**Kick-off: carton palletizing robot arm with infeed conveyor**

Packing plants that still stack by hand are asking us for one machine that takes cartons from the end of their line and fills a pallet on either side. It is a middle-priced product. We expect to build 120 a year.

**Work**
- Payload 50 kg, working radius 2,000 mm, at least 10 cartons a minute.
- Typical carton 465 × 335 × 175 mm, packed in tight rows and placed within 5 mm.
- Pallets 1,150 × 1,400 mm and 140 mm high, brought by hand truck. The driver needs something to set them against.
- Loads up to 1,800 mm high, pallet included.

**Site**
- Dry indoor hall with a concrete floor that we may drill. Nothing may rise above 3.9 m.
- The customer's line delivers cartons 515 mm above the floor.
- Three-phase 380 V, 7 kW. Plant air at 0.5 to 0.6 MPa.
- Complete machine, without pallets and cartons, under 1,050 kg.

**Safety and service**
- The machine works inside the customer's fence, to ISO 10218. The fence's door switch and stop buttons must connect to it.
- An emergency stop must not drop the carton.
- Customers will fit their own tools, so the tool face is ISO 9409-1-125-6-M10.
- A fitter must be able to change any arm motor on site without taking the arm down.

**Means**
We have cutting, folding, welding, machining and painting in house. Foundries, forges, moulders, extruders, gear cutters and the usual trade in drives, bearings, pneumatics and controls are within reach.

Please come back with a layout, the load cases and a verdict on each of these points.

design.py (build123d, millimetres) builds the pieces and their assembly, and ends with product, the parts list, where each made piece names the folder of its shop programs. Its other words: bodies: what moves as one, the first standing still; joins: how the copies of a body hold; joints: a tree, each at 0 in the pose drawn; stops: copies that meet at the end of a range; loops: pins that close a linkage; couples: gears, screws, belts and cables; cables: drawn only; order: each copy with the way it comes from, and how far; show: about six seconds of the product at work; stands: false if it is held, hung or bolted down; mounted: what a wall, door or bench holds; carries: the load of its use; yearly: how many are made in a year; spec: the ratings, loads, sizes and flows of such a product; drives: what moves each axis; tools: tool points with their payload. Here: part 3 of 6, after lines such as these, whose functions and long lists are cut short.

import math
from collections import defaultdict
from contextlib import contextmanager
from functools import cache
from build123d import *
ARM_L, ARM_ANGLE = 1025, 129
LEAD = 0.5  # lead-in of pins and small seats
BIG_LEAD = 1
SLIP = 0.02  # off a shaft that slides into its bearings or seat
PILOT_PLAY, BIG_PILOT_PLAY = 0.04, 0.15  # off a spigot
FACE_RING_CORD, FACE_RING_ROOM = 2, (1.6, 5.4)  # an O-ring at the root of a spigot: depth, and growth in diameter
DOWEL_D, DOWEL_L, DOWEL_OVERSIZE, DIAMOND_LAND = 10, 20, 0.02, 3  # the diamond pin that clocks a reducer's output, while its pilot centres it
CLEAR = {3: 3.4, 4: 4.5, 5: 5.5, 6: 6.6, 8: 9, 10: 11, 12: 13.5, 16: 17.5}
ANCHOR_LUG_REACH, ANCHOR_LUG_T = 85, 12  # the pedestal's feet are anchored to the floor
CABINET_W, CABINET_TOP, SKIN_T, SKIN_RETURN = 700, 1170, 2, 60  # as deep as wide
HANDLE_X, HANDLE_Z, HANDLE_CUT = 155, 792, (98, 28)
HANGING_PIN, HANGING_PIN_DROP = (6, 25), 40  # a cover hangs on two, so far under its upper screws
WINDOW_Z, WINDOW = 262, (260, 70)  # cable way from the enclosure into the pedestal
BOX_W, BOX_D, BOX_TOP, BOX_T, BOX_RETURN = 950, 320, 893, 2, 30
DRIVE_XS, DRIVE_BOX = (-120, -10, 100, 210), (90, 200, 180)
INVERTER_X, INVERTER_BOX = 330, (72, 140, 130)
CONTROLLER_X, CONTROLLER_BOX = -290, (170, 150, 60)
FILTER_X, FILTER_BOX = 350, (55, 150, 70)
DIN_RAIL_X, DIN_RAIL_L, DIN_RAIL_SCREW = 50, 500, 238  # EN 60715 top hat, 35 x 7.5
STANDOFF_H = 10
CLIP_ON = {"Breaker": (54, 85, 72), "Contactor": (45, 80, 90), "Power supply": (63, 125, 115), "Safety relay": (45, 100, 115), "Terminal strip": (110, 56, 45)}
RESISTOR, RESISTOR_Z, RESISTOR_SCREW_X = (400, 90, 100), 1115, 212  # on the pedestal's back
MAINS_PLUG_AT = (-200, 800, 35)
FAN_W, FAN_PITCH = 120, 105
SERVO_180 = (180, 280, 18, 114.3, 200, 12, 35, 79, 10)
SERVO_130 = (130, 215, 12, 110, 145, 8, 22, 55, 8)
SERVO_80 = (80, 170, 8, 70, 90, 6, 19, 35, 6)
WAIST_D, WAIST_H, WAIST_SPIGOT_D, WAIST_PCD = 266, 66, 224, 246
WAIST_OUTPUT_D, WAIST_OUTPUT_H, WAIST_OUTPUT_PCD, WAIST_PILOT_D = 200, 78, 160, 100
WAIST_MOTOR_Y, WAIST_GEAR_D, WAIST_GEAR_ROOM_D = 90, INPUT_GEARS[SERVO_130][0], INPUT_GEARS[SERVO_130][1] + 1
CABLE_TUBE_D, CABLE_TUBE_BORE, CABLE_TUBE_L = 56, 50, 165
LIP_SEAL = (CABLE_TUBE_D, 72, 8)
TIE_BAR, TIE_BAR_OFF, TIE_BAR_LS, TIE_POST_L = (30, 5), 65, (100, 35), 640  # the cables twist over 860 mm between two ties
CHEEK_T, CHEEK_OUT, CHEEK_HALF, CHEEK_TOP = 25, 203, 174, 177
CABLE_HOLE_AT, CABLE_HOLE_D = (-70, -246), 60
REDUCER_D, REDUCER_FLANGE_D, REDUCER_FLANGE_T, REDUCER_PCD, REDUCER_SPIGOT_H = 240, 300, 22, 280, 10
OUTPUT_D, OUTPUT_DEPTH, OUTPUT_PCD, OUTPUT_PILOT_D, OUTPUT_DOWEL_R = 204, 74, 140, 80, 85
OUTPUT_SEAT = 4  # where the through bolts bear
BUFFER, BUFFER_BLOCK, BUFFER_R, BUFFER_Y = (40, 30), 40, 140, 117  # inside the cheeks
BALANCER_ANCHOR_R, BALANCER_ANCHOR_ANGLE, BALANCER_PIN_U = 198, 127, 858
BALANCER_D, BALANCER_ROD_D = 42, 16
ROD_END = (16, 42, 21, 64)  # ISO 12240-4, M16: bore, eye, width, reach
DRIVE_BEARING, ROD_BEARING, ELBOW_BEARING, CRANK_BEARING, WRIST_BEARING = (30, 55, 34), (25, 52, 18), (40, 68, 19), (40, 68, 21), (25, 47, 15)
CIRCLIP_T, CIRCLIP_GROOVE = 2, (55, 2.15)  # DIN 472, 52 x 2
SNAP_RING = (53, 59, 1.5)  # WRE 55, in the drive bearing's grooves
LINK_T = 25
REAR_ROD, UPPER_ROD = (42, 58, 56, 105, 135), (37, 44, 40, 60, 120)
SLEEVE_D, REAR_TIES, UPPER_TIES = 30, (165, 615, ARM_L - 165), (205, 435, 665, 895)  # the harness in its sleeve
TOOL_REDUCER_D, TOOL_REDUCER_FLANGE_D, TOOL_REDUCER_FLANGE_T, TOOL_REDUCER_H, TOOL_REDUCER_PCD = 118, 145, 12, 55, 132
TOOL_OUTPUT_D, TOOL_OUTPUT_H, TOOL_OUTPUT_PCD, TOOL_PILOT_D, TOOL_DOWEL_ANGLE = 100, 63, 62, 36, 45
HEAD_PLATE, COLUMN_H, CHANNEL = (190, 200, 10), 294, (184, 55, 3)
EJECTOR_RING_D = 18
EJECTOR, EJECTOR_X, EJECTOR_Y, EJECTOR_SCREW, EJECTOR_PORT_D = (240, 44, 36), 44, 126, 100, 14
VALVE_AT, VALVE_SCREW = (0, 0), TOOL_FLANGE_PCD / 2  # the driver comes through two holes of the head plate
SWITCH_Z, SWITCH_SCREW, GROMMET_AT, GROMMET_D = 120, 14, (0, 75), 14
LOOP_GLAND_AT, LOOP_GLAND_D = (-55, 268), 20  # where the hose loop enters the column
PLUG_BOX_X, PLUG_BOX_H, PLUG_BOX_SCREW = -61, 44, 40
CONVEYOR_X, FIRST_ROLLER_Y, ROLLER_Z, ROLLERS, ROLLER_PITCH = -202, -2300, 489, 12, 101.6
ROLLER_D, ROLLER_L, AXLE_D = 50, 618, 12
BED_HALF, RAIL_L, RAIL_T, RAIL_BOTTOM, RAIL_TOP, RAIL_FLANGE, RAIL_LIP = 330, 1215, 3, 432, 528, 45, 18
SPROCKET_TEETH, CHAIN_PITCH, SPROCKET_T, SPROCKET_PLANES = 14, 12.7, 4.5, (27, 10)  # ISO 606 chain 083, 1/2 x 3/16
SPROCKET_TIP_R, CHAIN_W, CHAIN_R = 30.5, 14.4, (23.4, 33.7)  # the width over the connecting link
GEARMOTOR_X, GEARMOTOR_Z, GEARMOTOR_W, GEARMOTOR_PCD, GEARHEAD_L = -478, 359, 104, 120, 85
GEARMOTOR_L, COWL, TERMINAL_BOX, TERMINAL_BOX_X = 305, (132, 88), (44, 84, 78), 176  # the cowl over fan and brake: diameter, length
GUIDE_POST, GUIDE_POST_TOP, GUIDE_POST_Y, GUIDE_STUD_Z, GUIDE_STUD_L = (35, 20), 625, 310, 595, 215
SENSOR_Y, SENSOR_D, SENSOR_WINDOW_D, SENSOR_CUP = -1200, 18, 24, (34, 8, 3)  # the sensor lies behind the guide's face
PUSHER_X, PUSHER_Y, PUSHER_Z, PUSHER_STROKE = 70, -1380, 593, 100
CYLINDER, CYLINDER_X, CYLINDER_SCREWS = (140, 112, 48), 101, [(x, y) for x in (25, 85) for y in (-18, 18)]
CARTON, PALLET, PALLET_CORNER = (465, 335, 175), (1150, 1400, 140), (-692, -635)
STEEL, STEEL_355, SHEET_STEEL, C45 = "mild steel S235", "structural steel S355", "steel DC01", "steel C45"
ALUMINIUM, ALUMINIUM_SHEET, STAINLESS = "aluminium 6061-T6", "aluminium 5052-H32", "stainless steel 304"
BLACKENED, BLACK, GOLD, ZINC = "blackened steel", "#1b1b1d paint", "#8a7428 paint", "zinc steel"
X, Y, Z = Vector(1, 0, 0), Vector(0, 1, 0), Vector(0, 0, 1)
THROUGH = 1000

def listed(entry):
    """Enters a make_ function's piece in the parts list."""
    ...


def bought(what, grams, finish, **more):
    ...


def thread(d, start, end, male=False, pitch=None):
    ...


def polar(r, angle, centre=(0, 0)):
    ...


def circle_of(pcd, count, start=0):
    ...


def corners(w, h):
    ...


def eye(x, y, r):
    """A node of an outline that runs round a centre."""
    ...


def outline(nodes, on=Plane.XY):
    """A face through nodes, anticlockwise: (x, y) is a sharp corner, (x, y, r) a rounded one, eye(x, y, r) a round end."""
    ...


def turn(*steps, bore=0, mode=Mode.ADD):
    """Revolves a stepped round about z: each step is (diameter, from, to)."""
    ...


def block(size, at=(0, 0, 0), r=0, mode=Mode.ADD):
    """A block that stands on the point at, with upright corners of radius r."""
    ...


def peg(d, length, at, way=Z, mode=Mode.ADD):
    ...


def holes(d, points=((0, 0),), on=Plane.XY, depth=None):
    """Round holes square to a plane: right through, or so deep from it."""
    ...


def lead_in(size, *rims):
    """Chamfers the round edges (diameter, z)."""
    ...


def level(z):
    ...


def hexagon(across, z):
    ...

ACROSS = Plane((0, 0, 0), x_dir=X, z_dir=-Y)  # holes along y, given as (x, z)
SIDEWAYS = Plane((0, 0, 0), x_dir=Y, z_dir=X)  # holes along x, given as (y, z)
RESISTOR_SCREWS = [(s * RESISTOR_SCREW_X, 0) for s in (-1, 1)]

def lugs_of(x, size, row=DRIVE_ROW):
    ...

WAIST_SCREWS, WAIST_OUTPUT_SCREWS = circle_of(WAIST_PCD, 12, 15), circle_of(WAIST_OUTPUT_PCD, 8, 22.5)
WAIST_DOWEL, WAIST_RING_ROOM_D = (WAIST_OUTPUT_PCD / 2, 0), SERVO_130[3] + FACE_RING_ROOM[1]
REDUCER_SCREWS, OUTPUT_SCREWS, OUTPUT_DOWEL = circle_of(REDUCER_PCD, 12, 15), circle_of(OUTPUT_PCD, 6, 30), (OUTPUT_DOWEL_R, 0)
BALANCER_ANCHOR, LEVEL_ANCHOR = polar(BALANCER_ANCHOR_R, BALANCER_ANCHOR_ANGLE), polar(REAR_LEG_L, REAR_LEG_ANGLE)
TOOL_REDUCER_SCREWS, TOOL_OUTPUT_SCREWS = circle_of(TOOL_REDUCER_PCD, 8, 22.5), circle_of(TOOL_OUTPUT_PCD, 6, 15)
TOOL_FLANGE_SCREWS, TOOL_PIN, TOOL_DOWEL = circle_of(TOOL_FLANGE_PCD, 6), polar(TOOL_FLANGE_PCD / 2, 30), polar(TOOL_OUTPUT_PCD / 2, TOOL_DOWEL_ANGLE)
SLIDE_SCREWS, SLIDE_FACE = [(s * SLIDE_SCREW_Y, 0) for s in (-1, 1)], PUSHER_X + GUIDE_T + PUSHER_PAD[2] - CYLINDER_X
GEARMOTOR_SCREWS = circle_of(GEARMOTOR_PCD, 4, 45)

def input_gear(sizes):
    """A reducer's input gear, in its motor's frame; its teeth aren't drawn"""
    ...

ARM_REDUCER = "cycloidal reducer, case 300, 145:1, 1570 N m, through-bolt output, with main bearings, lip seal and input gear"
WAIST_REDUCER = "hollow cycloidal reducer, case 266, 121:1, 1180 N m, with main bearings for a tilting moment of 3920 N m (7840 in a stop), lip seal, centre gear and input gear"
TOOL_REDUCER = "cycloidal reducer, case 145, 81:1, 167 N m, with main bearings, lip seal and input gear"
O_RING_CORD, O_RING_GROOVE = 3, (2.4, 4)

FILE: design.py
def sealed_spigot(d, z):
    """The O-ring groove round a spigot, with its middle at z."""
    turn((d + 2, z - O_RING_GROOVE[1] / 2, z + O_RING_GROOVE[1] / 2), bore=d - 2 * O_RING_GROOVE[0], mode=Mode.SUBTRACT)


@bought(ARM_REDUCER, 10500, GOLD)
def make_arm_reducer():
    d, top = REDUCER_D - BIG_PILOT_PLAY, REDUCER_FLANGE_T + REDUCER_SPIGOT_H
    with BuildPart() as part:
        turn((d, 12 - OUTPUT_DEPTH, 0), (REDUCER_FLANGE_D, 0, REDUCER_FLANGE_T), (d, REDUCER_FLANGE_T, top), bore=OUTPUT_D + 0.1)
        lead_in(BIG_LEAD, (d, 12 - OUTPUT_DEPTH), (d, top))
        turn((OUTPUT_D + 16.1, -45.05, -4.95), mode=Mode.SUBTRACT)
        sealed_spigot(REDUCER_D, REDUCER_FLANGE_T + 4)
        holes(CLEAR[12], REDUCER_SCREWS)
    return part.part


@bought(ARM_REDUCER, 15000, "steel")
def make_arm_output():
    pilot, top = OUTPUT_PILOT_D - PILOT_PLAY, REDUCER_FLANGE_T + 6
    with BuildPart() as part:
        turn((pilot, -OUTPUT_DEPTH - 6, -OUTPUT_DEPTH), (OUTPUT_D, -OUTPUT_DEPTH, -45), (OUTPUT_D + 16, -45, -5), (OUTPUT_D, -5, top))
        lead_in(BIG_LEAD, (pilot, -OUTPUT_DEPTH - 6))
        turn((45, -45, -22), (51, -22, top), mode=Mode.SUBTRACT)
        holes(CLEAR[16], OUTPUT_SCREWS)
        holes(26, OUTPUT_SCREWS, level(top), top - OUTPUT_SEAT)
        holes(DOWEL_D, [OUTPUT_DOWEL], level(-OUTPUT_DEPTH), DOWEL_L / 2 + 1)
    return part.part


@bought(ARM_REDUCER, 900, "steel")
def make_arm_input_gear():
    return input_gear(SERVO_180)


@bought(WAIST_REDUCER, 9000, GOLD)
def make_waist_reducer():
    d = WAIST_SPIGOT_D - BIG_PILOT_PLAY
    with BuildPart() as part:
        turn((d, -10, 0), (WAIST_D, 0, WAIST_H), bore=WAIST_OUTPUT_D + 0.1)
        lead_in(BIG_LEAD, (d, -10), (WAIST_D, WAIST_H))
        turn((WAIST_OUTPUT_D + 16.1, 31.95, 55.05), mode=Mode.SUBTRACT)
        sealed_spigot(WAIST_SPIGOT_D, -4)
        holes(WAIST_GEAR_ROOM_D, [(0, WAIST_MOTOR_Y)], depth=28)
        holes(CLEAR[10], WAIST_SCREWS)
    return part.part


@bought(WAIST_REDUCER, 13000, "steel", threads=[thread(12, (*p, WAIST_OUTPUT_H), (*p, WAIST_OUTPUT_H - 24)) for p in WAIST_OUTPUT_SCREWS])
def make_waist_output():
    pilot, centre_gear = WAIST_PILOT_D - PILOT_PLAY, 2 * WAIST_MOTOR_Y - WAIST_GEAR_D - 1
    with BuildPart() as part:
        turn((centre_gear, 10, 28), (WAIST_OUTPUT_D, 28, 32), (WAIST_OUTPUT_D + 16, 32, 55), (WAIST_OUTPUT_D, 55, WAIST_OUTPUT_H), (pilot, WAIST_OUTPUT_H, WAIST_OUTPUT_H + 5), bore=CABLE_TUBE_D + 4)
        lead_in(BIG_LEAD, (pilot, WAIST_OUTPUT_H + 5))
        holes(12, WAIST_OUTPUT_SCREWS, level(WAIST_OUTPUT_H), 24)
        holes(DOWEL_D, [WAIST_DOWEL], level(WAIST_OUTPUT_H), DOWEL_L / 2 + 1)
    return part.part


@bought(WAIST_REDUCER, 200, "steel")
def make_waist_input_gear():
    return input_gear(SERVO_130)


@bought(TOOL_REDUCER, 2000, GOLD)
def make_tool_reducer():
    d = SERVO_80[3] - PILOT_PLAY
    with BuildPart() as part:
        turn((TOOL_REDUCER_D, -TOOL_REDUCER_H, -TOOL_REDUCER_FLANGE_T), (TOOL_REDUCER_FLANGE_D, -TOOL_REDUCER_FLANGE_T, 0), (d, 0, 8), bore=34)
        lead_in(LEAD, (d, 8))
        sealed_spigot(SERVO_80[3], 4)
        turn((TOOL_OUTPUT_D + 0.1, -TOOL_REDUCER_H, -40.05), (TOOL_OUTPUT_D + 8.1, -40.05, -14.95), mode=Mode.SUBTRACT)
        holes(CLEAR[6], TOOL_REDUCER_SCREWS)
    return part.part


@bought(TOOL_REDUCER, 2600, "steel", threads=[thread(8, (*p, -TOOL_OUTPUT_H), (*p, 20 - TOOL_OUTPUT_H)) for p in TOOL_OUTPUT_SCREWS])
def make_tool_output():
    pilot = TOOL_PILOT_D - PILOT_PLAY
    with BuildPart() as part:
        turn((pilot, -TOOL_OUTPUT_H - 5, -TOOL_OUTPUT_H), (TOOL_OUTPUT_D, -TOOL_OUTPUT_H, -40), (TOOL_OUTPUT_D + 8, -40, -15))
        lead_in(LEAD, (pilot, -TOOL_OUTPUT_H - 5))
        turn((29, -36, -15), mode=Mode.SUBTRACT)
        holes(8, TOOL_OUTPUT_SCREWS, level(-TOOL_OUTPUT_H), 20)
        holes(DOWEL_D, [TOOL_DOWEL], level(-TOOL_OUTPUT_H), DOWEL_L / 2 + 1)
    return part.part


@bought(TOOL_REDUCER, 120, "steel")
def make_tool_input_gear():
    return input_gear(SERVO_80)


def o_ring(seat):
    with BuildPart() as part:
        Torus((seat - O_RING_GROOVE[0]) / 2, O_RING_CORD / 2)
    return part.part


@bought("O-ring 234x3 NBR", 6, "black rubber", material="rubber NBR")
def make_arm_seal():
    return o_ring(REDUCER_D)


@bought("O-ring 218x3 NBR", 6, "black rubber", material="rubber NBR")
def make_waist_seal():
    return o_ring(WAIST_SPIGOT_D)


@bought("O-ring 65x3 NBR", 2, "black rubber", material="rubber NBR")
def make_tool_seal():
    return o_ring(SERVO_80[3])


def face_ring(spigot):
    """It is squeezed by a fifth."""
    with BuildPart() as part:
        Torus((spigot + FACE_RING_CORD) / 2, FACE_RING_CORD / 2)
    return part.part


@bought("O-ring 114x2 NBR", 1.5, "black rubber", material="rubber NBR")
def make_arm_motor_seal():
    return face_ring(SERVO_180[3])


@bought("O-ring 110x2 NBR", 1.5, "black rubber", material="rubber NBR")
def make_waist_motor_seal():
    return face_ring(SERVO_130[3])


@bought("O-ring 70x2 NBR", 1, "black rubber", material="rubber NBR")
def make_tool_motor_seal():
    return face_ring(SERVO_80[3])


@bought("O-ring 100x2 NBR", 1.5, "black rubber", material="rubber NBR")
def make_turret_seal():
    return face_ring(WAIST_PILOT_D)


@bought("O-ring 18x2 NBR", 0.3, "black rubber", material="rubber NBR")
def make_ejector_seal():
    return face_ring(EJECTOR_RING_D)


@bought("diamond locating pin 10 x 20, hardened and ground, shank p6, head g6", 10, "steel", material="tool steel O1")
def make_diamond_pin():
    """Its head stands on z = 0 and bears only along y, so that it leaves the centring to the pilot."""
    half, shank, head = DOWEL_L / 2, DOWEL_D + DOWEL_OVERSIZE, DOWEL_D - SLIP
    with BuildPart() as part:
        turn((shank, -half, 0), (head, 0, half))
        lead_in(LEAD, (shank, -half))
        lead_in(BIG_LEAD, (head, half))
        for s in (-1, 1):
            relief = [(s * DIAMOND_LAND / 2, -DOWEL_D / 2), (s * DOWEL_D, -DOWEL_D / 2), (s * DOWEL_D, DOWEL_D / 2), (s * DIAMOND_LAND / 2, DOWEL_D / 2), (s * 0.4 * DOWEL_D, 0)]
            extrude(outline(relief[::s]), half, dir=Z, mode=Mode.SUBTRACT)
    return part.part


BONDED_WASHER = (16.7, 24, 1.5)


@bought("bonded sealing washer M16, steel with NBR lip, 16.7x24x1.5", 3, ZINC)
def make_bonded_washer():
    with BuildPart() as part:
        turn((BONDED_WASHER[1], 0, BONDED_WASHER[2]), bore=BONDED_WASHER[0])
    return part.part


@bought("radial lip seal 56x72x8 NBR", 25, "black rubber", material="rubber NBR")
def make_lip_seal():
    with BuildPart() as part:
        turn((LIP_SEAL[1], 0, LIP_SEAL[2]), bore=LIP_SEAL[0])
        turn((LIP_SEAL[1] - 4, 0, 5), bore=LIP_SEAL[0] + 4, mode=Mode.SUBTRACT)
    return part.part


@bought("grease nipple DIN 71412 M6", 4, "brass", threads=[thread(6, (0, 0, 0), (0, 0, -6), True)])
def make_grease_nipple():
    with BuildPart() as part:
        turn((6, -6, 0), (8, 0, 4), (4.5, 4, 7), (6.5, 7, 11), bore=2)
        lead_in(1.5, (6.5, 11))
    return part.part


@bought("screw plug M6 with sealing ring", 3, BLACKENED, threads=[thread(6, (0, 0, 0), (0, 0, -6), True)])
def make_drain_plug():
    with BuildPart() as part:
        turn((6, -6, 0), (10, 0, 3))
        extrude(hexagon(3, 3), -3, mode=Mode.SUBTRACT)
    return part.part


# ---------------------------------------------------------------- Bought: bearings and balancer

def ring(sizes, outer, set_back=0, grooves=()):
    bore, outside, width = sizes
    between, bead, play = bore + 0.3 * (outside - bore), bore + 0.7 * (outside - bore), 0.05 * outer
    inner = (between + 2 * play, 0, 3 - play), (bead + 2 * play, 3 - play, width - 3 + play), (between + 2 * play, width - 3 + play, width)
    with BuildPart() as part:
        if outer:
            turn((outside, set_back, width - set_back))
            turn(*inner, mode=Mode.SUBTRACT)
            for z in grooves:
                turn((outside, z, z + SNAP_RING[2]), bore=SNAP_RING[0], mode=Mode.SUBTRACT)
        else:
            turn(*inner, bore=bore)
    return part.part


DRIVE_BEARING_NAME = "double-row full-complement cylindrical roller bearing SL04 5006-PP, sealed, 30x55x34, C0 67 kN"
SNAP_RING_ZS = (DRIVE_BEARING[2] - LINK_T) / 2 - SNAP_RING[2], (DRIVE_BEARING[2] + LINK_T) / 2


@bought(DRIVE_BEARING_NAME, 250, "steel")
def make_drive_bearing_outer():
    return ring(DRIVE_BEARING, True, 0.5, SNAP_RING_ZS)


@bought(DRIVE_BEARING_NAME, 100, "steel")
def make_drive_bearing_inner():
    return ring(DRIVE_BEARING, False)


@bought("snap ring WRE 55", 6, BLACKENED, material="spring steel", flexible=True)
def make_snap_ring():
    bore, outside, t = SNAP_RING
    with BuildPart() as part:
        turn((outside, 0, t), bore=bore)
        block((outside, 5, t), (outside / 2, 0, 0), mode=Mode.SUBTRACT)
    return part.part


@bought("circlip DIN 472, 52 x 2", 8, BLACKENED, material="spring steel", flexible=True)
def make_circlip():
    r = CIRCLIP_GROOVE[0] / 2
    lugs = [polar(r - 4, s * 22) for s in (-1, 1)]
    with BuildPart() as part:
        turn((2 * r, 0, CIRCLIP_T))
        holes(2 * r - 8, [(0.7, 0)])
        for lug in lugs:
            peg(7, CIRCLIP_T, (*lug, 0))
        holes(2.5, lugs)
        block((r, 12, CIRCLIP_T), (r, 0, 0), mode=Mode.SUBTRACT)
    return part.part


@bought("double-row ball bearing 4205-2RS, 25x52x18", 120, "steel")
def make_rod_bearing_outer():
    return ring(ROD_BEARING, True)


@bought("double-row ball bearing 4205-2RS, 25x52x18", 50, "steel")
def make_rod_bearing_inner():
    return ring(ROD_BEARING, False)


@bought("tapered roller bearing 32008X with Nilos ring, 40x68x19", 180, "steel")
def make_elbow_bearing_outer():
    return ring(ELBOW_BEARING, True)


@bought("tapered roller bearing 32008X with Nilos ring, 40x68x19", 90, "steel")
def make_elbow_bearing_inner():
    return ring(ELBOW_BEARING, False)


@bought("double-row ball bearing 3008-2RS, 40x68x21", 170, "steel")
def make_crank_bearing_outer():
    return ring(CRANK_BEARING, True)


@bought("double-row ball bearing 3008-2RS, 40x68x21", 90, "steel")
def make_crank_bearing_inner():
    return ring(CRANK_BEARING, False)


@bought("tapered roller bearing 32005X with Nilos ring, 25x47x15", 75, "steel")
def make_wrist_bearing_outer():
    return ring(WRIST_BEARING, True)


@bought("tapered roller bearing 32005X with Nilos ring, 25x47x15", 35, "steel")
def make_wrist_bearing_inner():
    return ring(WRIST_BEARING, False)


BALANCER_PIN = polar(BALANCER_PIN_U, ARM_ANGLE)

BALANCER_L = math.dist(BALANCER_ANCHOR, BALANCER_PIN)
BALANCER_STROKE, BALANCER_RESERVE, STUD_L = 200, 20, 22  # the arm's swing uses 160 of the stroke, and leaves the reserve at each end
BALANCER_TUBE_L = BALANCER_L - 2 * ROD_END[3] - BALANCER_RESERVE - 10
GAS_SPRING = "industrial traction gas spring 42 x 16, stroke 200, 3000 N, with charging valve"
ROD_END_NAME = "rod end bearing ISO 12240-4 SI16, female M16"


@bought(ROD_END_NAME, 170, "steel", threads=[thread(16, (ROD_END[3], 0, 0), (ROD_END[3] - 28, 0, 0))])
def make_rod_end():
    _, d, _, reach = ROD_END
    with BuildPart() as part:
        turn((d, -7.5, 7.5))
        peg(22, reach - 16, (16, 0, 0), X)
        peg(27, 8, (reach - 8, 0, 0), X)
        peg(16, 28, (reach, 0, 0), -X, Mode.SUBTRACT)
        Sphere(14.3, mode=Mode.SUBTRACT)
    return part.part


@bought(ROD_END_NAME, 50, "steel")
def make_rod_end_ball():
    bore, _, width, _ = ROD_END
    with BuildPart() as part:
        Sphere(14.25)
        Box(30, 30, width, mode=Mode.INTERSECT)
        holes(bore + 0.05)
    return part.part


@bought(GAS_SPRING, 2200, BLACK, threads=[thread(16, (0, 0, 0), (0, 0, -STUD_L), True)])
def make_balancer_tube():
    with BuildPart() as part:
        turn((16, -STUD_L, 0), (BALANCER_D, 0, BALANCER_TUBE_L))
        lead_in(4, (BALANCER_D, 0), (BALANCER_D, BALANCER_TUBE_L))
        top = BALANCER_TUBE_L - 60
        turn((BALANCER_D - 6, top - BALANCER_STROKE - 20, top), (BALANCER_ROD_D + 0.1, top, BALANCER_TUBE_L), mode=Mode.SUBTRACT)
    return part.part


@bought(GAS_SPRING, 600, "chrome", threads=[thread(16, (0, 0, BALANCER_L - 2 * ROD_END[3]), (0, 0, BALANCER_L - 2 * ROD_END[3] + STUD_L), True)])
def make_balancer_rod():
    piston, end = BALANCER_TUBE_L - 80 - BALANCER_STROKE + BALANCER_RESERVE, BALANCER_L - 2 * ROD_END[3]
    with BuildPart() as part:
        turn((BALANCER_D - 6.1, piston, piston + 20), (BALANCER_ROD_D, piston + 20, end - 8), (24, end - 8, end), (16, end, end + STUD_L))
    return part.part


@bought("stop buffer 40 x 30, polyurethane 95 Shore A, with stud M10", 90, "black rubber", material="TPU", threads=[thread(10, (0, 0, 0), (0, 0, -25), True)])
def make_buffer():
    with BuildPart() as part:
        turn((10, -25, 0), (BUFFER[0], 0, BUFFER[1]))
        lead_in(2, BUFFER)
    return part.part


REAR_SLEEVE, UPPER_SLEEVE = ((depth / 2 + proud, (LINK_T + SLEEVE_D) / 2) for depth, proud in ((REAR_ROD[2], 0), (UPPER_ROD[2], 10)))


def tie(depth, sleeve):
    """A cable tie round a rod of that depth and the harness, which lies at sleeve from the rod's middle; x points to the rod's outer edge."""
    def loop(gap):
        return [*(eye(x * depth / 2, y * LINK_T / 2, gap) for x, y in ((-1, 1), (-1, -1), (1, -1))), eye(*sleeve, SLEEVE_D / 2 + gap)]
    with BuildPart() as part:
        extrude(outline(loop(1.5)), 4.5, both=True)
        extrude(outline(loop(0.1)), 4.5, both=True, mode=Mode.SUBTRACT)
    return part.part


@bought("cable tie 9 x 300", 5, "black plastic", material="PA6", flexible=True)
def make_rear_tie():
    return tie(REAR_ROD[2], REAR_SLEEVE)


@bought("cable tie 9 x 250", 4, "black plastic", material="PA6", flexible=True)
def make_upper_tie():
    return tie(UPPER_ROD[2], UPPER_SLEEVE)


@bought("cable tie 9 x 300", 5, "black plastic", material="PA6", flexible=True)
def make_waist_tie():
    def loop(gap):
        return [*(eye(s * TIE_BAR[0] / 2, -TIE_BAR_OFF - TIE_BAR[1] / 2, gap) for s in (-1, 1)), eye(0, 0, CABLE_TUBE_BORE / 2 + gap)]
    with BuildPart() as part:
        extrude(outline(loop(1.5)), 4.5, both=True)
        extrude(outline(loop(0.1)), 4.5, both=True, mode=Mode.SUBTRACT)
    return part.part


def grommet(length, width, wall):
    """A rubber ring that lines a slot in a wall, which lies from z = 0 up."""
    def ends(gap):
        return [eye(s * max(length - width, 0.01) / 2, 0, width / 2 + gap) for s in (-1, 1)]
    with BuildPart() as part:
        for z, height, gap in ((-2, 2, 1), (0, wall, 0), (wall, 2, 3)):
            extrude(outline(ends(gap), level(z)), height, dir=Z)
        extrude(outline(ends(-2.5)), THROUGH, both=True, mode=Mode.SUBTRACT)
    return part.part


@bought("rubber grommet for a 14 mm hole", 2, "black rubber", material="rubber EPDM")
def make_grommet():
    return grommet(GROMMET_D, GROMMET_D, CHANNEL[2])


@bought("rubber sleeve grommet for a 60 mm hole", 20, "black rubber", material="rubber EPDM")
def make_cheek_grommet():
    return grommet(CABLE_HOLE_D, CABLE_HOLE_D, CHEEK_T)


@bought("rubber edge grommet for a 260 x 70 slot", 40, "black rubber", material="rubber EPDM")
def make_window_grommet():
    return grommet(*WINDOW, SKIN_T + BOX_T)


# ---------------------------------------------------------------- Bought: gripper fittings

EJECTOR_NAME = "multistage vacuum ejector, draws 340 l/min with 115 l/min at 0.5 MPa, with non-return valve, silencer and end caps"


@bought(EJECTOR_NAME, 650, "#b9bbbd paint")
def make_ejector():
    with BuildPart() as part:
        block(EJECTOR)
        chamfer(part.edges().filter_by(Axis.X).group_by(Axis.Z)[-1], 4)
        extrude(outline([(-70, EJECTOR[2]), (70, EJECTOR[2]), (62, 84, 5), (-62, 84, 5)], ACROSS.offset(-2)), 20, dir=-Y)  # silencer
        for s in (-1, 1):
            peg(16, 3, (0, s * EJECTOR[1] / 2, 14), s * Y)  # plugged gauge port
        holes(CLEAR[5], [(s * EJECTOR_SCREW, 0) for s in (-1, 1)])
        holes(10, [(s * EJECTOR_SCREW, 0) for s in (-1, 1)], level(EJECTOR[2]), 12)
        holes(EJECTOR_PORT_D, depth=20)
        turn((EJECTOR_RING_D + FACE_RING_ROOM[1], 0, FACE_RING_ROOM[0]), bore=EJECTOR_RING_D, mode=Mode.SUBTRACT)
    return part.part


@bought(EJECTOR_NAME, 40, "#c8141e plastic")
def make_ejector_cap():
    with BuildPart() as part:
        block((26, EJECTOR[1], EJECTOR[2] - 2), (13, 0, 2), r=4)
        peg(15, 10, (26, 0, 20), X)  # 8 mm push-in port
    return part.part


@bought("solenoid valve block 24 V 5 W, bistable for vacuum, sprung for blow-off, with supply pressure switch and push-in ports", 550, "#9a9c9e paint")
def make_vacuum_valve():
    with BuildPart() as part:
        block((2 * VALVE_SCREW + 16, 56, 8), r=3)
        block((44, 56, 70), (0, 0, 8), r=3)
        for y in (-14, 14):
            block((30, 24, 36), (0, y, 78), r=3)
        holes(CLEAR[5], [(s * VALVE_SCREW, 0) for s in (-1, 1)])
    return part.part


@bought("digital vacuum switch 24 V", 70, "black plastic")
def make_vacuum_switch():
    with BuildPart() as part:
        block((34, 46, 6), r=3)
        block((34, 18, 20), (0, 0, 6), r=3)
        holes(CLEAR[4], [(0, s * SWITCH_SCREW) for s in (-1, 1)])
    return part.part


@bought("push-in fitting M5 for 4 mm tube, with sealing ring", 4, "chrome", threads=[thread(5, (0, 0, 0), (0, 0, -5), True)])
def make_lid_fitting():
    with BuildPart() as part:
        turn((5, -5, 0), (10, 0, 16), bore=2.5)
    return part.part


@bought("harness plug box 24 V, keyed sockets for the gripper's signals and air", 250, "black plastic")
def make_wrist_plug_box():
    with BuildPart() as part:
        block((26, 92, 6), r=3)
        block((26, 66, PLUG_BOX_H - 6), (0, 0, 6), r=3)
        holes(CLEAR[4], [(0, s * PLUG_BOX_SCREW) for s in (-1, 1)])
    return part.part


# ---------------------------------------------------------------- Bought: feet and conveyor parts

FOOT_THREAD = [thread(20, (0, 0, 160), (0, 0, 85), True)]


def machine_foot():
    revolve(outline([(0, 0), (57, 0), (57, 12, 5), (22, 38, 18), (19, 80, 4), (10, 80), (10, 160), (0, 160)], Plane.XZ), Axis.Z)


@bought("machine foot M20 x 110, cast pad 115", 1100, BLACK, threads=FOOT_THREAD)
def make_machine_foot():
    with BuildPart() as part:
        machine_foot()
    return part.part


@bought("machine foot M20 x 110, steel pad 115 with anchor lug", 1400, BLACK, threads=FOOT_THREAD)
def make_anchor_foot():
    with BuildPart() as part:
        machine_foot()
        extrude(outline([eye(0, 0, 45), eye(ANCHOR_LUG_REACH, 0, 24)]), ANCHOR_LUG_T)
        holes(CLEAR[16], [(ANCHOR_LUG_REACH, 0)])
    return part.part


@listed({"bought": "wedge anchor M16 x 145 for concrete", "material": STEEL, "finish": ZINC, "threads": [thread(16, (0, 0, 40), (0, 0, 0), True)]})
def make_floor_anchor():
    """Only what stands above the floor is drawn"""
    with BuildPart() as part:
        turn((16, 0, 40))
        lead_in(BIG_LEAD, (16, 40))
    return part.part


@bought("swivel levelling foot M16 x 120, pad 100", 120, "black plastic")
def make_foot_pad():
    with BuildPart() as part:
        revolve(outline([(0, 0), (50, 0), (50, 10, 4), (18, 30, 6), (8, 30), (8, 16), (0, 16)], Plane.XZ), Axis.Z)
        holes(10, [(0, -34), (0, 34)])
    return part.part


@bought("swivel levelling foot M16 x 120, pad 100", 200, ZINC, threads=[thread(16, (0, 0, 140), (0, 0, 44), True)])
def make_foot_stem():
    with BuildPart() as part:
        turn((16, 16, 140))
        extrude(outline(circle_of(24, 6), level(32)), 11)
    return part.part


def sprocket(z):
    pitch_r = CHAIN_PITCH / 2 / math.sin(math.pi / SPROCKET_TEETH)
    turn((2 * SPROCKET_TIP_R, z - SPROCKET_T / 2, z + SPROCKET_T / 2))
    holes(7.8, circle_of(2 * pitch_r, SPROCKET_TEETH), level(z), SPROCKET_T / 2)
    turn((2 * CHAIN_R[0] - 0.04, z - 5, z + 5))


ROLLER_NAME = "conveyor roller 50 x 618 with two sprockets 1/2 x 3/16 of 14 teeth, ball bearings and tapped axle"


@bought(ROLLER_NAME, 1650, "stainless steel")
def make_roller():
    end = 2 * BED_HALF - 4
    with BuildPart() as part:
        turn((30, 4, end - ROLLER_L), (ROLLER_D, end - ROLLER_L, end))
        lead_in(2, (ROLLER_D, end - ROLLER_L), (ROLLER_D, end))
        for z in SPROCKET_PLANES:
            sprocket(z)
        turn((AXLE_D + 0.1, 4, 59.95), (ROLLER_D - 3, 59.95, end - 19.95), (AXLE_D + 0.1, end - 19.95, end), mode=Mode.SUBTRACT)
    return part.part


@bought(ROLLER_NAME, 600, ZINC, threads=[thread(8, (0, 0, 0), (0, 0, 18)), thread(8, (0, 0, 2 * BED_HALF), (0, 0, 2 * BED_HALF - 18))])
def make_roller_axle():
    end = 2 * BED_HALF
    with BuildPart() as part:
        turn((AXLE_D, 0, 60), (18, 60, 70), (AXLE_D, 70, end - 34), (18, end - 34, end - 24), (AXLE_D, end - 24, end))
        for z in (0, end):
            holes(8, on=level(z), depth=18)
    return part.part


def chain(centres):
    """A roller chain as a band with a groove for the teeth"""
    with BuildPart() as part:
        extrude(outline([eye(*c, CHAIN_R[1]) for c in centres]), CHAIN_W / 2, both=True)
        extrude(outline([eye(*c, CHAIN_R[0]) for c in centres]), CHAIN_W / 2, both=True, mode=Mode.SUBTRACT)
        extrude(outline([eye(*c, SPROCKET_TIP_R + 1.5) for c in centres]), SPROCKET_T / 2 + 0.3, both=True, mode=Mode.SUBTRACT)
    return part.part


@bought("roller chain ISO 606 083, 1/2 x 3/16, 30 links", 170, BLACKENED)
def make_chain_loop():
    return chain([(0, 0), (ROLLER_PITCH, 0)])


@bought("roller chain ISO 606 083, 1/2 x 3/16, 44 links", 250, BLACKENED)
def make_drive_chain():
    return chain([(0, 0), (ROLLER_PITCH / 2, GEARMOTOR_Z - ROLLER_Z), (ROLLER_PITCH, 0)])


GEARMOTOR_NAME = "three-phase gear motor 200 W, 380 V, 15:1, 90 rpm, 17 N m, frame 104, with fan and 24 V brake"


@bought(GEARMOTOR_NAME, 8000, "#26282e paint")
def make_gearmotor():
    (cowl, cowl_l), (deep, _, long) = COWL, TERMINAL_BOX
    with BuildPart() as part:
        block((GEARMOTOR_W, GEARMOTOR_W, GEARHEAD_L), (0, 0, -GEARHEAD_L), r=8)
        turn((cowl, -GEARMOTOR_L, cowl_l - GEARMOTOR_L), (GEARMOTOR_W, cowl_l - GEARMOTOR_L, -GEARHEAD_L))
        lead_in(14, (cowl, -GEARMOTOR_L))
        block((20, 50, 50), (GEARMOTOR_W / 2, 0, -TERMINAL_BOX_X - 25), r=4)  # neck of the terminal box
        block(TERMINAL_BOX, (GEARMOTOR_W / 2 + 4 + deep / 2, 0, -TERMINAL_BOX_X - long / 2), r=8)
        turn((24.1, -40.05, -19.95), (15.1, -19.95, 0), mode=Mode.SUBTRACT)
        holes(8.5, GEARMOTOR_SCREWS)
    return part.part


@bought(GEARMOTOR_NAME, 150, "steel")
def make_gearmotor_shaft():
    with BuildPart() as part:
        turn((24, -40, -20), (15, -20, 38))
        block((4, 5, 24), (7.5, 0, 12))  # DIN 6885 key
    return part.part


@bought("sprocket 1/2 x 3/16, 14 teeth, bore 15 with keyway and set screw", 200, BLACKENED, threads=[thread(5, (0, 18, -11), (0, 7.5, -11))])
def make_drive_sprocket():
    with BuildPart() as part:
        sprocket(0)
        turn((36, -17, -SPROCKET_T / 2))
        holes(15.02)
        block((4.6, 5, 30), (7.5, 0, -20), mode=Mode.SUBTRACT)
        peg(5, 20, (0, 0, -11), Y, Mode.SUBTRACT)
    return part.part


@bought("stainless weld stud M10 x 215", 110, "stainless steel", material=STAINLESS, threads=[thread(10, (0, 0, GUIDE_STUD_L), (0, 0, 10), True)])
def make_guide_stud():
    with BuildPart() as part:
        turn((10, 0, GUIDE_STUD_L))
    return part.part


CYLINDER_NAME = "guided air cylinder, bore 32, stroke 100, with throttle fittings"


@bought(CYLINDER_NAME, 1700, "aluminium", threads=[thread(6, (*p, CYLINDER[2] / 2), (*p, CYLINDER[2] / 2 - 12)) for p in CYLINDER_SCREWS])
def make_pusher_cylinder():
    length, _, h = CYLINDER
    with BuildPart() as part:
        block(CYLINDER, (length / 2, 0, -h / 2))
        for y in (-39, 39):
            peg(20.1, length - 3, (0, y, 0), X, Mode.SUBTRACT)
        peg(16.1, 12, (0, 0, 0), X, Mode.SUBTRACT)
        peg(32.1, PUSHER_STROKE + 10, (12, 0, 0), X, Mode.SUBTRACT)
        holes(6, CYLINDER_SCREWS, level(h / 2), 12)
    return part.part


@bought(CYLINDER_NAME, 1300, "steel", threads=[thread(6, (SLIDE_FACE, *p), (SLIDE_FACE + 12, *p)) for p in SLIDE_SCREWS])
def make_pusher_slide():
    face = SLIDE_FACE
    with BuildPart() as part:
        block((12, CYLINDER[1] - 2, 44), (face + 6, 0, -22))
        for y in (-39, 39):
            peg(20, CYLINDER[0] - 17 - face, (face + 12, y, 0), X)
        peg(16, PUSHER_STROKE - face, (face + 12, 0, 0), X)
        peg(32, 10, (PUSHER_STROKE + 12, 0, 0), X)
        holes(6, SLIDE_SCREWS, SIDEWAYS.offset(face), 12)
    return part.part


@bought(CYLINDER_NAME, 10, "#2438c0 plastic")
def make_air_fitting():
    """An elbow with a throttle."""
    with BuildPart() as part:
        turn((10, 0, 6), (14, 6, 28))
    return part.part


def panel_thread(d, male, length=12):
    """The fine thread of a fitting that goes through a wall, or of its nut; the wall's face is z = 0."""
    return [thread(d, (0, 0, 0), (0, 0, -length if male else length), male, 1 if d == SENSOR_D else 1.5)]


def panel_nut(d):
    with BuildPart() as part:
        extrude(hexagon(d + 6, 0), 5)
        holes(d)
    return part.part


@bought("photoelectric sensor M18, 24 V, diffuse", 60, "black plastic", threads=panel_thread(SENSOR_D, True, 58))
def make_carton_sensor():
    with BuildPart() as part:
        turn((SENSOR_D, -58, 0), (SENSOR_D + 4, 0, 1.5))
    return part.part


@bought("locknut M18 x 1", 6, "brass", threads=panel_thread(SENSOR_D, False, 5))
def make_sensor_nut():
    return panel_nut(SENSOR_D)


# ---------------------------------------------------------------- Bought: electrics and air

def device(size):
    """A case with a screw lug above and below, and a row of plugs on its front."""
    w, h, depth = size
    with BuildPart() as part:
        block((min(w, 40), h + 32, 3), r=3)
        block(size, r=3)
        for y in (-0.3 * h, 0, 0.3 * h):
            block((0.4 * w, 0.2 * h, 10), (0, y, depth))
        holes(CLEAR[5], lugs_of(0, size, 0))
    return part.part


def clip_on(w, h, depth):
    """A case that clips on EN 60715 rail, with terminals above and below."""
    with BuildPart() as part:
        block((w, h, 0.6 * depth), (0, 0, 3))
        block((w, 0.55 * h, depth), (0, 0, 3))
        block((w, 35, 1), (0, 0, 6.5), mode=Mode.SUBTRACT)
        block((w, 33.8, 3.5), (0, 0, 3), mode=Mode.SUBTRACT)
    return part.part


@bought("servo drive 380 V, 3 kW, 9 A, 27 A peak, EtherCAT, safe torque off, DC link terminals and braking chopper", 2700, "#2b2d30 plastic")
def make_servo_drive():
    return device(DRIVE_BOX)


@bought("inverter 380 V, 400 W, safe torque off", 1000, "#3a3d42 plastic")
def make_inverter():
    return device(INVERTER_BOX)


@bought("robot motion controller 24 V 20 W, EtherCAT, 16 inputs and 16 outputs", 1200, "#55585c paint")
def make_controller():
    return device(CONTROLLER_BOX)


@bought("mains filter, three-phase 380 V 20 A", 1100, "aluminium")
def make_mains_filter():
    return device(FILTER_BOX)


@bought("top hat rail EN 60715, 35 x 7.5 x 500", 170, ZINC)
def make_din_rail():
    with BuildPart() as part:
        half = [(12.5, 1), (12.5, 7.5), (17.5, 7.5), (17.5, 6.5), (13.5, 6.5), (13.5, 0)]
        extrude(outline([(-y, z) for y, z in half] + half[::-1], SIDEWAYS), DIN_RAIL_L / 2, both=True)
        holes(CLEAR[5], [(s * DIN_RAIL_SCREW, 0) for s in (-1, 1)])
    return part.part


@bought("circuit breaker, three-pole, 380 V 20 A", 350, "#dcdcd6 plastic", material="PA6")
def make_breaker():
    return clip_on(*CLIP_ON["Breaker"])


@bought("contactor, three-pole, 380 V 25 A, coil 24 V", 480, "#dcdcd6 plastic", material="PA6")
def make_contactor():
    return clip_on(*CLIP_ON["Contactor"])


@bought("power supply 380 V to 24 V 10 A, 240 W", 1000, "aluminium", material="PA6")
def make_power_supply():
    return clip_on(*CLIP_ON["Power supply"])


@bought("safety relay 24 V, two-channel inputs for stop, door and enabling switch, eight safety contacts 6 A", 350, "#e6cf10 plastic", material="PA6")
def make_safety_relay():
    return clip_on(*CLIP_ON["Safety relay"])


@bought("terminal strip, 20 ways, 24 V, with fuses and earth terminals", 300, "#8d9094 plastic", material="PA6")
def make_terminal_strip():
    return clip_on(*CLIP_ON["Terminal strip"])


@bought("handle for rotary isolator, 22 mm mount", 50, "#c8141e plastic", threads=panel_thread(22, True))
def make_isolator_handle():
    with BuildPart() as part:
        turn((22, -12, 0), (62, 0, 8))
        block((12, 54, 22), (0, 0, 8), r=4)
    return part.part


def contact_block(w, depth):
    with BuildPart() as part:
        block((w, w, depth), r=6)
        holes(22, depth=12)
    return part.part


@bought("rotary isolator switch, three-pole, 380 V 32 A", 170, "#3a3d42 plastic", threads=panel_thread(22, False))
def make_isolator():
    return contact_block(56, 60)


@bought("mushroom head for emergency stop, 22 mm mount", 30, "#c8141e plastic", threads=panel_thread(22, True))
def make_stop_button():
    with BuildPart() as part:
        turn((22, -12, 0), (30, 0, 18), (40, 18, 32))
        lead_in(4, (40, 32))
    return part.part


@bought("emergency stop switch 24 V, two break contacts", 50, "#3a3d42 plastic", threads=panel_thread(22, False))
def make_stop_switch():
    return contact_block(36, 46)


@bought("fan 120 x 38, 24 V 6 W, with finger guard", 280, "black plastic", threads=[thread(4, (*p, 0), (*p, -12)) for p in corners(FAN_PITCH, FAN_PITCH)])
def make_fan():
    with BuildPart() as part:
        block((FAN_W, FAN_W, 38), (0, 0, -38), r=6)
        turn((FAN_W - 6, -38, 0), bore=45, mode=Mode.SUBTRACT)
        for size in ((FAN_W - 2, 5, 4), (5, FAN_W - 2, 4)):
            block(size, (0, 0, -38))
        holes(4, corners(FAN_PITCH, FAN_PITCH), depth=12)
    return part.part


def gland(d, bore):
    with BuildPart() as part:
        turn((d, -12, 0), (d + 3, 0, 24))
        lead_in(3, (d + 3, 24))
        extrude(hexagon(d + 6, 0), 6)
        turn((bore, -12, 24), mode=Mode.SUBTRACT)
    return part.part


@bought("cable gland M16", 8, "black plastic", threads=panel_thread(16, True))
def make_pendant_gland():
    return gland(16, 7.5)


@bought("locknut M16 x 1.5", 2, "black plastic", threads=panel_thread(16, False, 5))
def make_pendant_gland_nut():
    return panel_nut(16)


@bought("cable gland M20 with three-hole insert", 12, "black plastic", threads=panel_thread(20, True))
def make_gland():
    return gland(20, 15)


@bought("cable gland M20, light grey, with two-hole insert", 12, "#d4d6d8 plastic", threads=panel_thread(LOOP_GLAND_D, True))
def make_loop_gland():
    return gland(LOOP_GLAND_D, 15)


@bought("locknut M20 x 1.5", 3, "black plastic", threads=panel_thread(20, False, 5))
def make_gland_nut():
    return panel_nut(20)


@bought("cable gland M25", 20, "black plastic", threads=panel_thread(25, True))
def make_mains_gland():
    return gland(25, 17)


@bought("locknut M25 x 1.5", 5, "black plastic", threads=panel_thread(25, False, 5))
def make_mains_gland_nut():
    return panel_nut(25)


@bought("panel socket M12, eight poles, 24 V, M16 mount, for the fence's door switch and stop buttons", 25, "chrome", threads=panel_thread(16, True))
def make_fence_socket():
    with BuildPart() as part:
        turn((16, -12, 0), (15, 0, 16))
        extrude(hexagon(20, 0), 4)
        turn((11, 6, 16), bore=8, mode=Mode.SUBTRACT)
    return part.part


@bought("braking resistor 100 ohm 1000 W, in a guard cage, with thermal switch", 3200, ZINC)
def make_braking_resistor():
    length, w, h = RESISTOR
    with BuildPart() as part:
        block((2 * RESISTOR_SCREW_X + 20, w, 2), r=4)
        block(RESISTOR, r=3)
        block((length - 3, w - 3, h - 3.5), (0, 0, 2), r=1.5, mode=Mode.SUBTRACT)
        peg(50, length - 2, (1 - length / 2, 0, h / 2), X)
        for x in range(-7, 8):
            for s in (-1, 1):
                block((6, 4, h - 30), (24 * x, s * w / 2, 15), mode=Mode.SUBTRACT)
        holes(CLEAR[5], RESISTOR_SCREWS)
    return part.part


@bought("weld pin ISO 13918 UT, 6 x 25", 6, "copper", material=STEEL)
def make_hanging_pin():
    d, length = HANGING_PIN
    with BuildPart() as part:
        turn((d + 1.5, 0, 1), (d, 1, length))
        lead_in(BIG_LEAD, HANGING_PIN)
    return part.part


EARTH_STUD_FOOT, EARTH_STUD_L = 3, 12


@bought("earth stud M6 x 12 with flange, for welding, coppered steel", 6, "copper", material=STEEL, threads=[thread(6, (0, 0, EARTH_STUD_FOOT + EARTH_STUD_L), (0, 0, EARTH_STUD_FOOT), True)])
def make_earth_stud():
    with BuildPart() as part:
        turn((13, 0, EARTH_STUD_FOOT), (6, EARTH_STUD_FOOT, EARTH_STUD_FOOT + EARTH_STUD_L))
    return part.part


@bought("mains plug IEC 60309, 380 V 32 A, five poles", 300, "#c8141e plastic")
def make_mains_plug():
    with BuildPart() as part:
        turn((36, 0, 30), (2 * MAINS_PLUG_AT[2], 30, 130), (62, 130, 175))
        turn((56, 135, 175), mode=Mode.SUBTRACT)
        for p in circle_of(30, 5):
            peg(6, 35, (*p, 135))
    return part.part


TOWER_NAME = "signal tower 24 V 4 W, red, amber and green, on a pole"
LAMP_Z, LAMP_H = 433, 48


@bought(TOWER_NAME, 450, "#eeeeee plastic")
def make_tower_pole():
    with BuildPart() as part:
        turn((70, 0, 5), (34, 5, 30), (24, 30, LAMP_Z - 42), (52, LAMP_Z - 42, LAMP_Z), (20, LAMP_Z, LAMP_Z + 3 * LAMP_H), (52, LAMP_Z + 3 * LAMP_H, LAMP_Z + 3 * LAMP_H + 22))
        lead_in(8, (52, LAMP_Z - 42), (52, LAMP_Z + 3 * LAMP_H + 22))
        holes(CLEAR[4], circle_of(54, 3, 90), depth=6)
    return part.part


def lamp():
    with BuildPart() as part:
        turn((52, 0, LAMP_H), bore=20)
        lead_in(2, (52, 0), (52, LAMP_H))
    return part.part


@bought(TOWER_NAME, 50, "#18c070 plastic")
def make_green_lamp():
    return lamp()


@bought(TOWER_NAME, 50, "#f08a10 plastic")
def make_amber_lamp():
    return lamp()


@bought(TOWER_NAME, 50, "#d8101c plastic")
def make_red_lamp():
    return lamp()


@bought("teach pendant 24 V, touch screen, stop button and enabling switch, 10 m lead", 1300, "black plastic")
def make_pendant():
    with BuildPart() as part:
        extrude(outline([(-125, 0, 30), (125, 0, 30), (125, 130, 55), (-125, 130, 55)], ACROSS), 35, both=True)
        block((170, 4, 90), (0, 35, 20), mode=Mode.SUBTRACT)
    return part.part


AIR_SET_NAME = "air filter-regulator G3/8, 0.55 MPa, with gauge and bracket"


@bought(AIR_SET_NAME, 450, "#dedcd6 paint")
def make_air_set():
    """Its z points away from the wall, and its y up."""
    with BuildPart() as part:
        block((56, 40, 3), r=3)
        block((20, 40, 20), (0, 0, 3))
        block((50, 60, 46), (0, 0, 20), r=5)
        peg(42, 105, (0, -30, 43), -Y)
        peg(16, 20, (0, -135, 43), -Y)
        peg(38, 14, (0, 5, 66))
        peg(12, 28, (-25, 0, 43), -X)  # plug for the plant's air hose
        holes(CLEAR[4], [(-18, 0), (18, 0)], depth=4)
        holes(9, [(-18, 0), (18, 0)], level(52), 40)
    return part.part


@bought(AIR_SET_NAME, 40, "black plastic")
def make_air_set_knob():
    with BuildPart() as part:
        turn((46, 0, 16), (34, 16, 60))
    return part.part


def wall_valve():
    with BuildPart() as part:
        block((56, 40, 4), r=3)
        block((24, 56, 36), (0, 0, 4), r=2)
        holes(CLEAR[4], [(-18, 0), (18, 0)])
    return part.part


@bought("solenoid valve 5/2, 24 V 3 W, with push-in ports", 220, "#dedcd6 paint")
def make_pusher_valve():
    return wall_valve()


@bought("solenoid dump valve 3/2, normally shut and venting, 24 V 3 W, with push-in ports", 200, "#dedcd6 paint")
def make_dump_valve():
    return wall_valve()


@bought("recessed pull handle, snap-in, 108 x 38", 25, "#d4d6d8 plastic", material="ABS")
def make_pull_handle():
    w, h = HANDLE_CUT[0] - 0.2, HANDLE_CUT[1] - 0.2
    with BuildPart() as part:
        block((w + 10, h + 10, 2.5), r=3)
        block((w, h, 20), (0, 0, -20), r=1)
        extrude(outline([(-h / 2, -SKIN_T - 5), (h / 2, -SKIN_T - 5), (h / 2 + 0.6, -SKIN_T), (-h / 2 - 0.6, -SKIN_T)], SIDEWAYS), 15, both=True)
        block((w - 3, h - 3, 22), (0, 0, -18.5), r=1, mode=Mode.SUBTRACT)
    return part.part


@bought("brass hexagon standoff M3 x 10, male and female", 2, "brass", threads=[thread(3, (0, 0, 0), (0, 0, -5), True), thread(3, (0, 0, STANDOFF_H), (0, 0, 3))])
def make_board_standoff():
    with BuildPart() as part:
        extrude(outline(circle_of(6.3, 6)), STANDOFF_H)
        turn((3, -5, 0))
        holes(3, on=level(STANDOFF_H), depth=7)
    return part.part


# ---------------------------------------------------------------- What the machine works on

@bought("filled carton 465 x 335 x 175", 10000, "#b5825c paint", material="card", prop=True)
def make_carton():
    with BuildPart() as part:
        block(CARTON)
        chamfer(part.edges(), 3)
        block((CARTON[0], 4, 1.5), (0, 0, CARTON[2] - 1.5), mode=Mode.SUBTRACT)  # where the flaps meet
    return part.part


@bought("nine-foot plastic pallet", 12000, "#173a52 plastic", material="HDPE", prop=True)
def make_pallet():
    w, length, h = PALLET
    with BuildPart() as part:
        block((w, length, 35), (0, 0, h - 35), r=40)
        with BuildSketch(level(h - 35)):
            with GridLocations(w / 2 - 112, length / 2 - 215, 3, 3):
                RectangleRounded(195, 200, 35)
        extrude(amount=35 - h, taper=8)
    return part.part


# ---------------------------------------------------------------- Standard screws, nuts and pins

CAP_HEAD = {3: 5.5, 4: 7, 5: 8.5, 6: 10, 8: 13, 10: 16, 12: 18, 16: 24}
KEY = {3: 2.5, 4: 3, 5: 4, 6: 5, 8: 6, 10: 8, 12: 10, 16: 14}
LOCKNUT_H = {4: 5, 5: 6.2, 6: 7, 8: 9.2}
NUT = {4: (7, 3.2), 5: (8, 4.7), 6: (10, 5.2), 8: (13, 6.8), 10: (16, 8.4), 12: (18, 10.8), 16: (24, 14.8), 20: (30, 18)}
WASHER = {12: (13, 24, 2.5), 16: (17, 30, 3)}
BLACK_SCREWS = ("Cap screw M10x35", "Cap screw M12x20", "Cap screw M12x35", "Cap screw M12x120", "Cap screw M16x45", "Cap screw M16x50", "Cap screw M16x80", "Cap screw M16x100", "Cap screw M16x120")
STANDARDS = {"Cap screw": "ISO4762", "Button screw": "ISO7380", "Countersunk screw": "ISO10642", "Set screw": "ISO4026", "Nut": "ISO4032", "Locknut": "ISO10511", "Washer": "ISO7089", "Dowel": "ISO2338"}


@cache
def make_standard(name):
    kind, size = name.rsplit(" ", 1)
    d, length = (*map(int, size.lstrip("M").split("x")), 0)[:2]
    with BuildPart() as part:
        if kind == "Cap screw":
            turn((d, -length, 0), (CAP_HEAD[d], 0, d))
            lead_in(d / 10, (CAP_HEAD[d], d))
            extrude(hexagon(KEY[d], d), -0.55 * d, mode=Mode.SUBTRACT)
        elif kind == "Button screw":
            head = {4: 7.6, 5: 9.5, 6: 10.5, 8: 14}[d]
            revolve(outline([(0, -length), (d / 2, -length), (d / 2, 0), (head / 2, 0), (head / 2, 0.15 * d), (0.4 * d, 0.55 * d), (0, 0.55 * d)], Plane.XZ), Axis.Z)
            extrude(hexagon(0.6 * d, 0.55 * d), -0.35 * d, mode=Mode.SUBTRACT)
        elif kind == "Countersunk screw":
            revolve(outline([(0, -length), (d / 2, -length), (d / 2, -0.62 * d), (1.12 * d, 0), (0, 0)], Plane.XZ), Axis.Z)
            extrude(hexagon(0.6 * d, 0), -0.4 * d, mode=Mode.SUBTRACT)
        elif kind == "Set screw":
            turn((d, -length, 0))
            extrude(hexagon(d / 2, 0), -0.4 * d, mode=Mode.SUBTRACT)
        elif kind in ("Nut", "Locknut"):
            extrude(hexagon(NUT[d][0], 0), NUT[d][1])
            if kind == "Locknut":
                turn((0.94 * NUT[d][0], NUT[d][1], LOCKNUT_H[d]))
            holes(d)
        elif kind == "Washer":
            turn((WASHER[d][1], 0, WASHER[d][2]), bore=WASHER[d][0])
        else:
            turn((d, 0, length))
            lead_in(LEAD, (d, 0), (d, length))
    return part.part


# ---------------------------------------------------------------- Putting it together, in order
# Each weldment is finished, bored and painted before anything is fitted to it; here its welds stand among the other steps
# Every screw and plain nut of the arm, the gripper and the roller drive goes in with medium threadlocker.

places, bodies, joins, order = defaultdict(list), defaultdict(list), [], []
benches = [order]
FLIP = Rot(180, 0, 0)
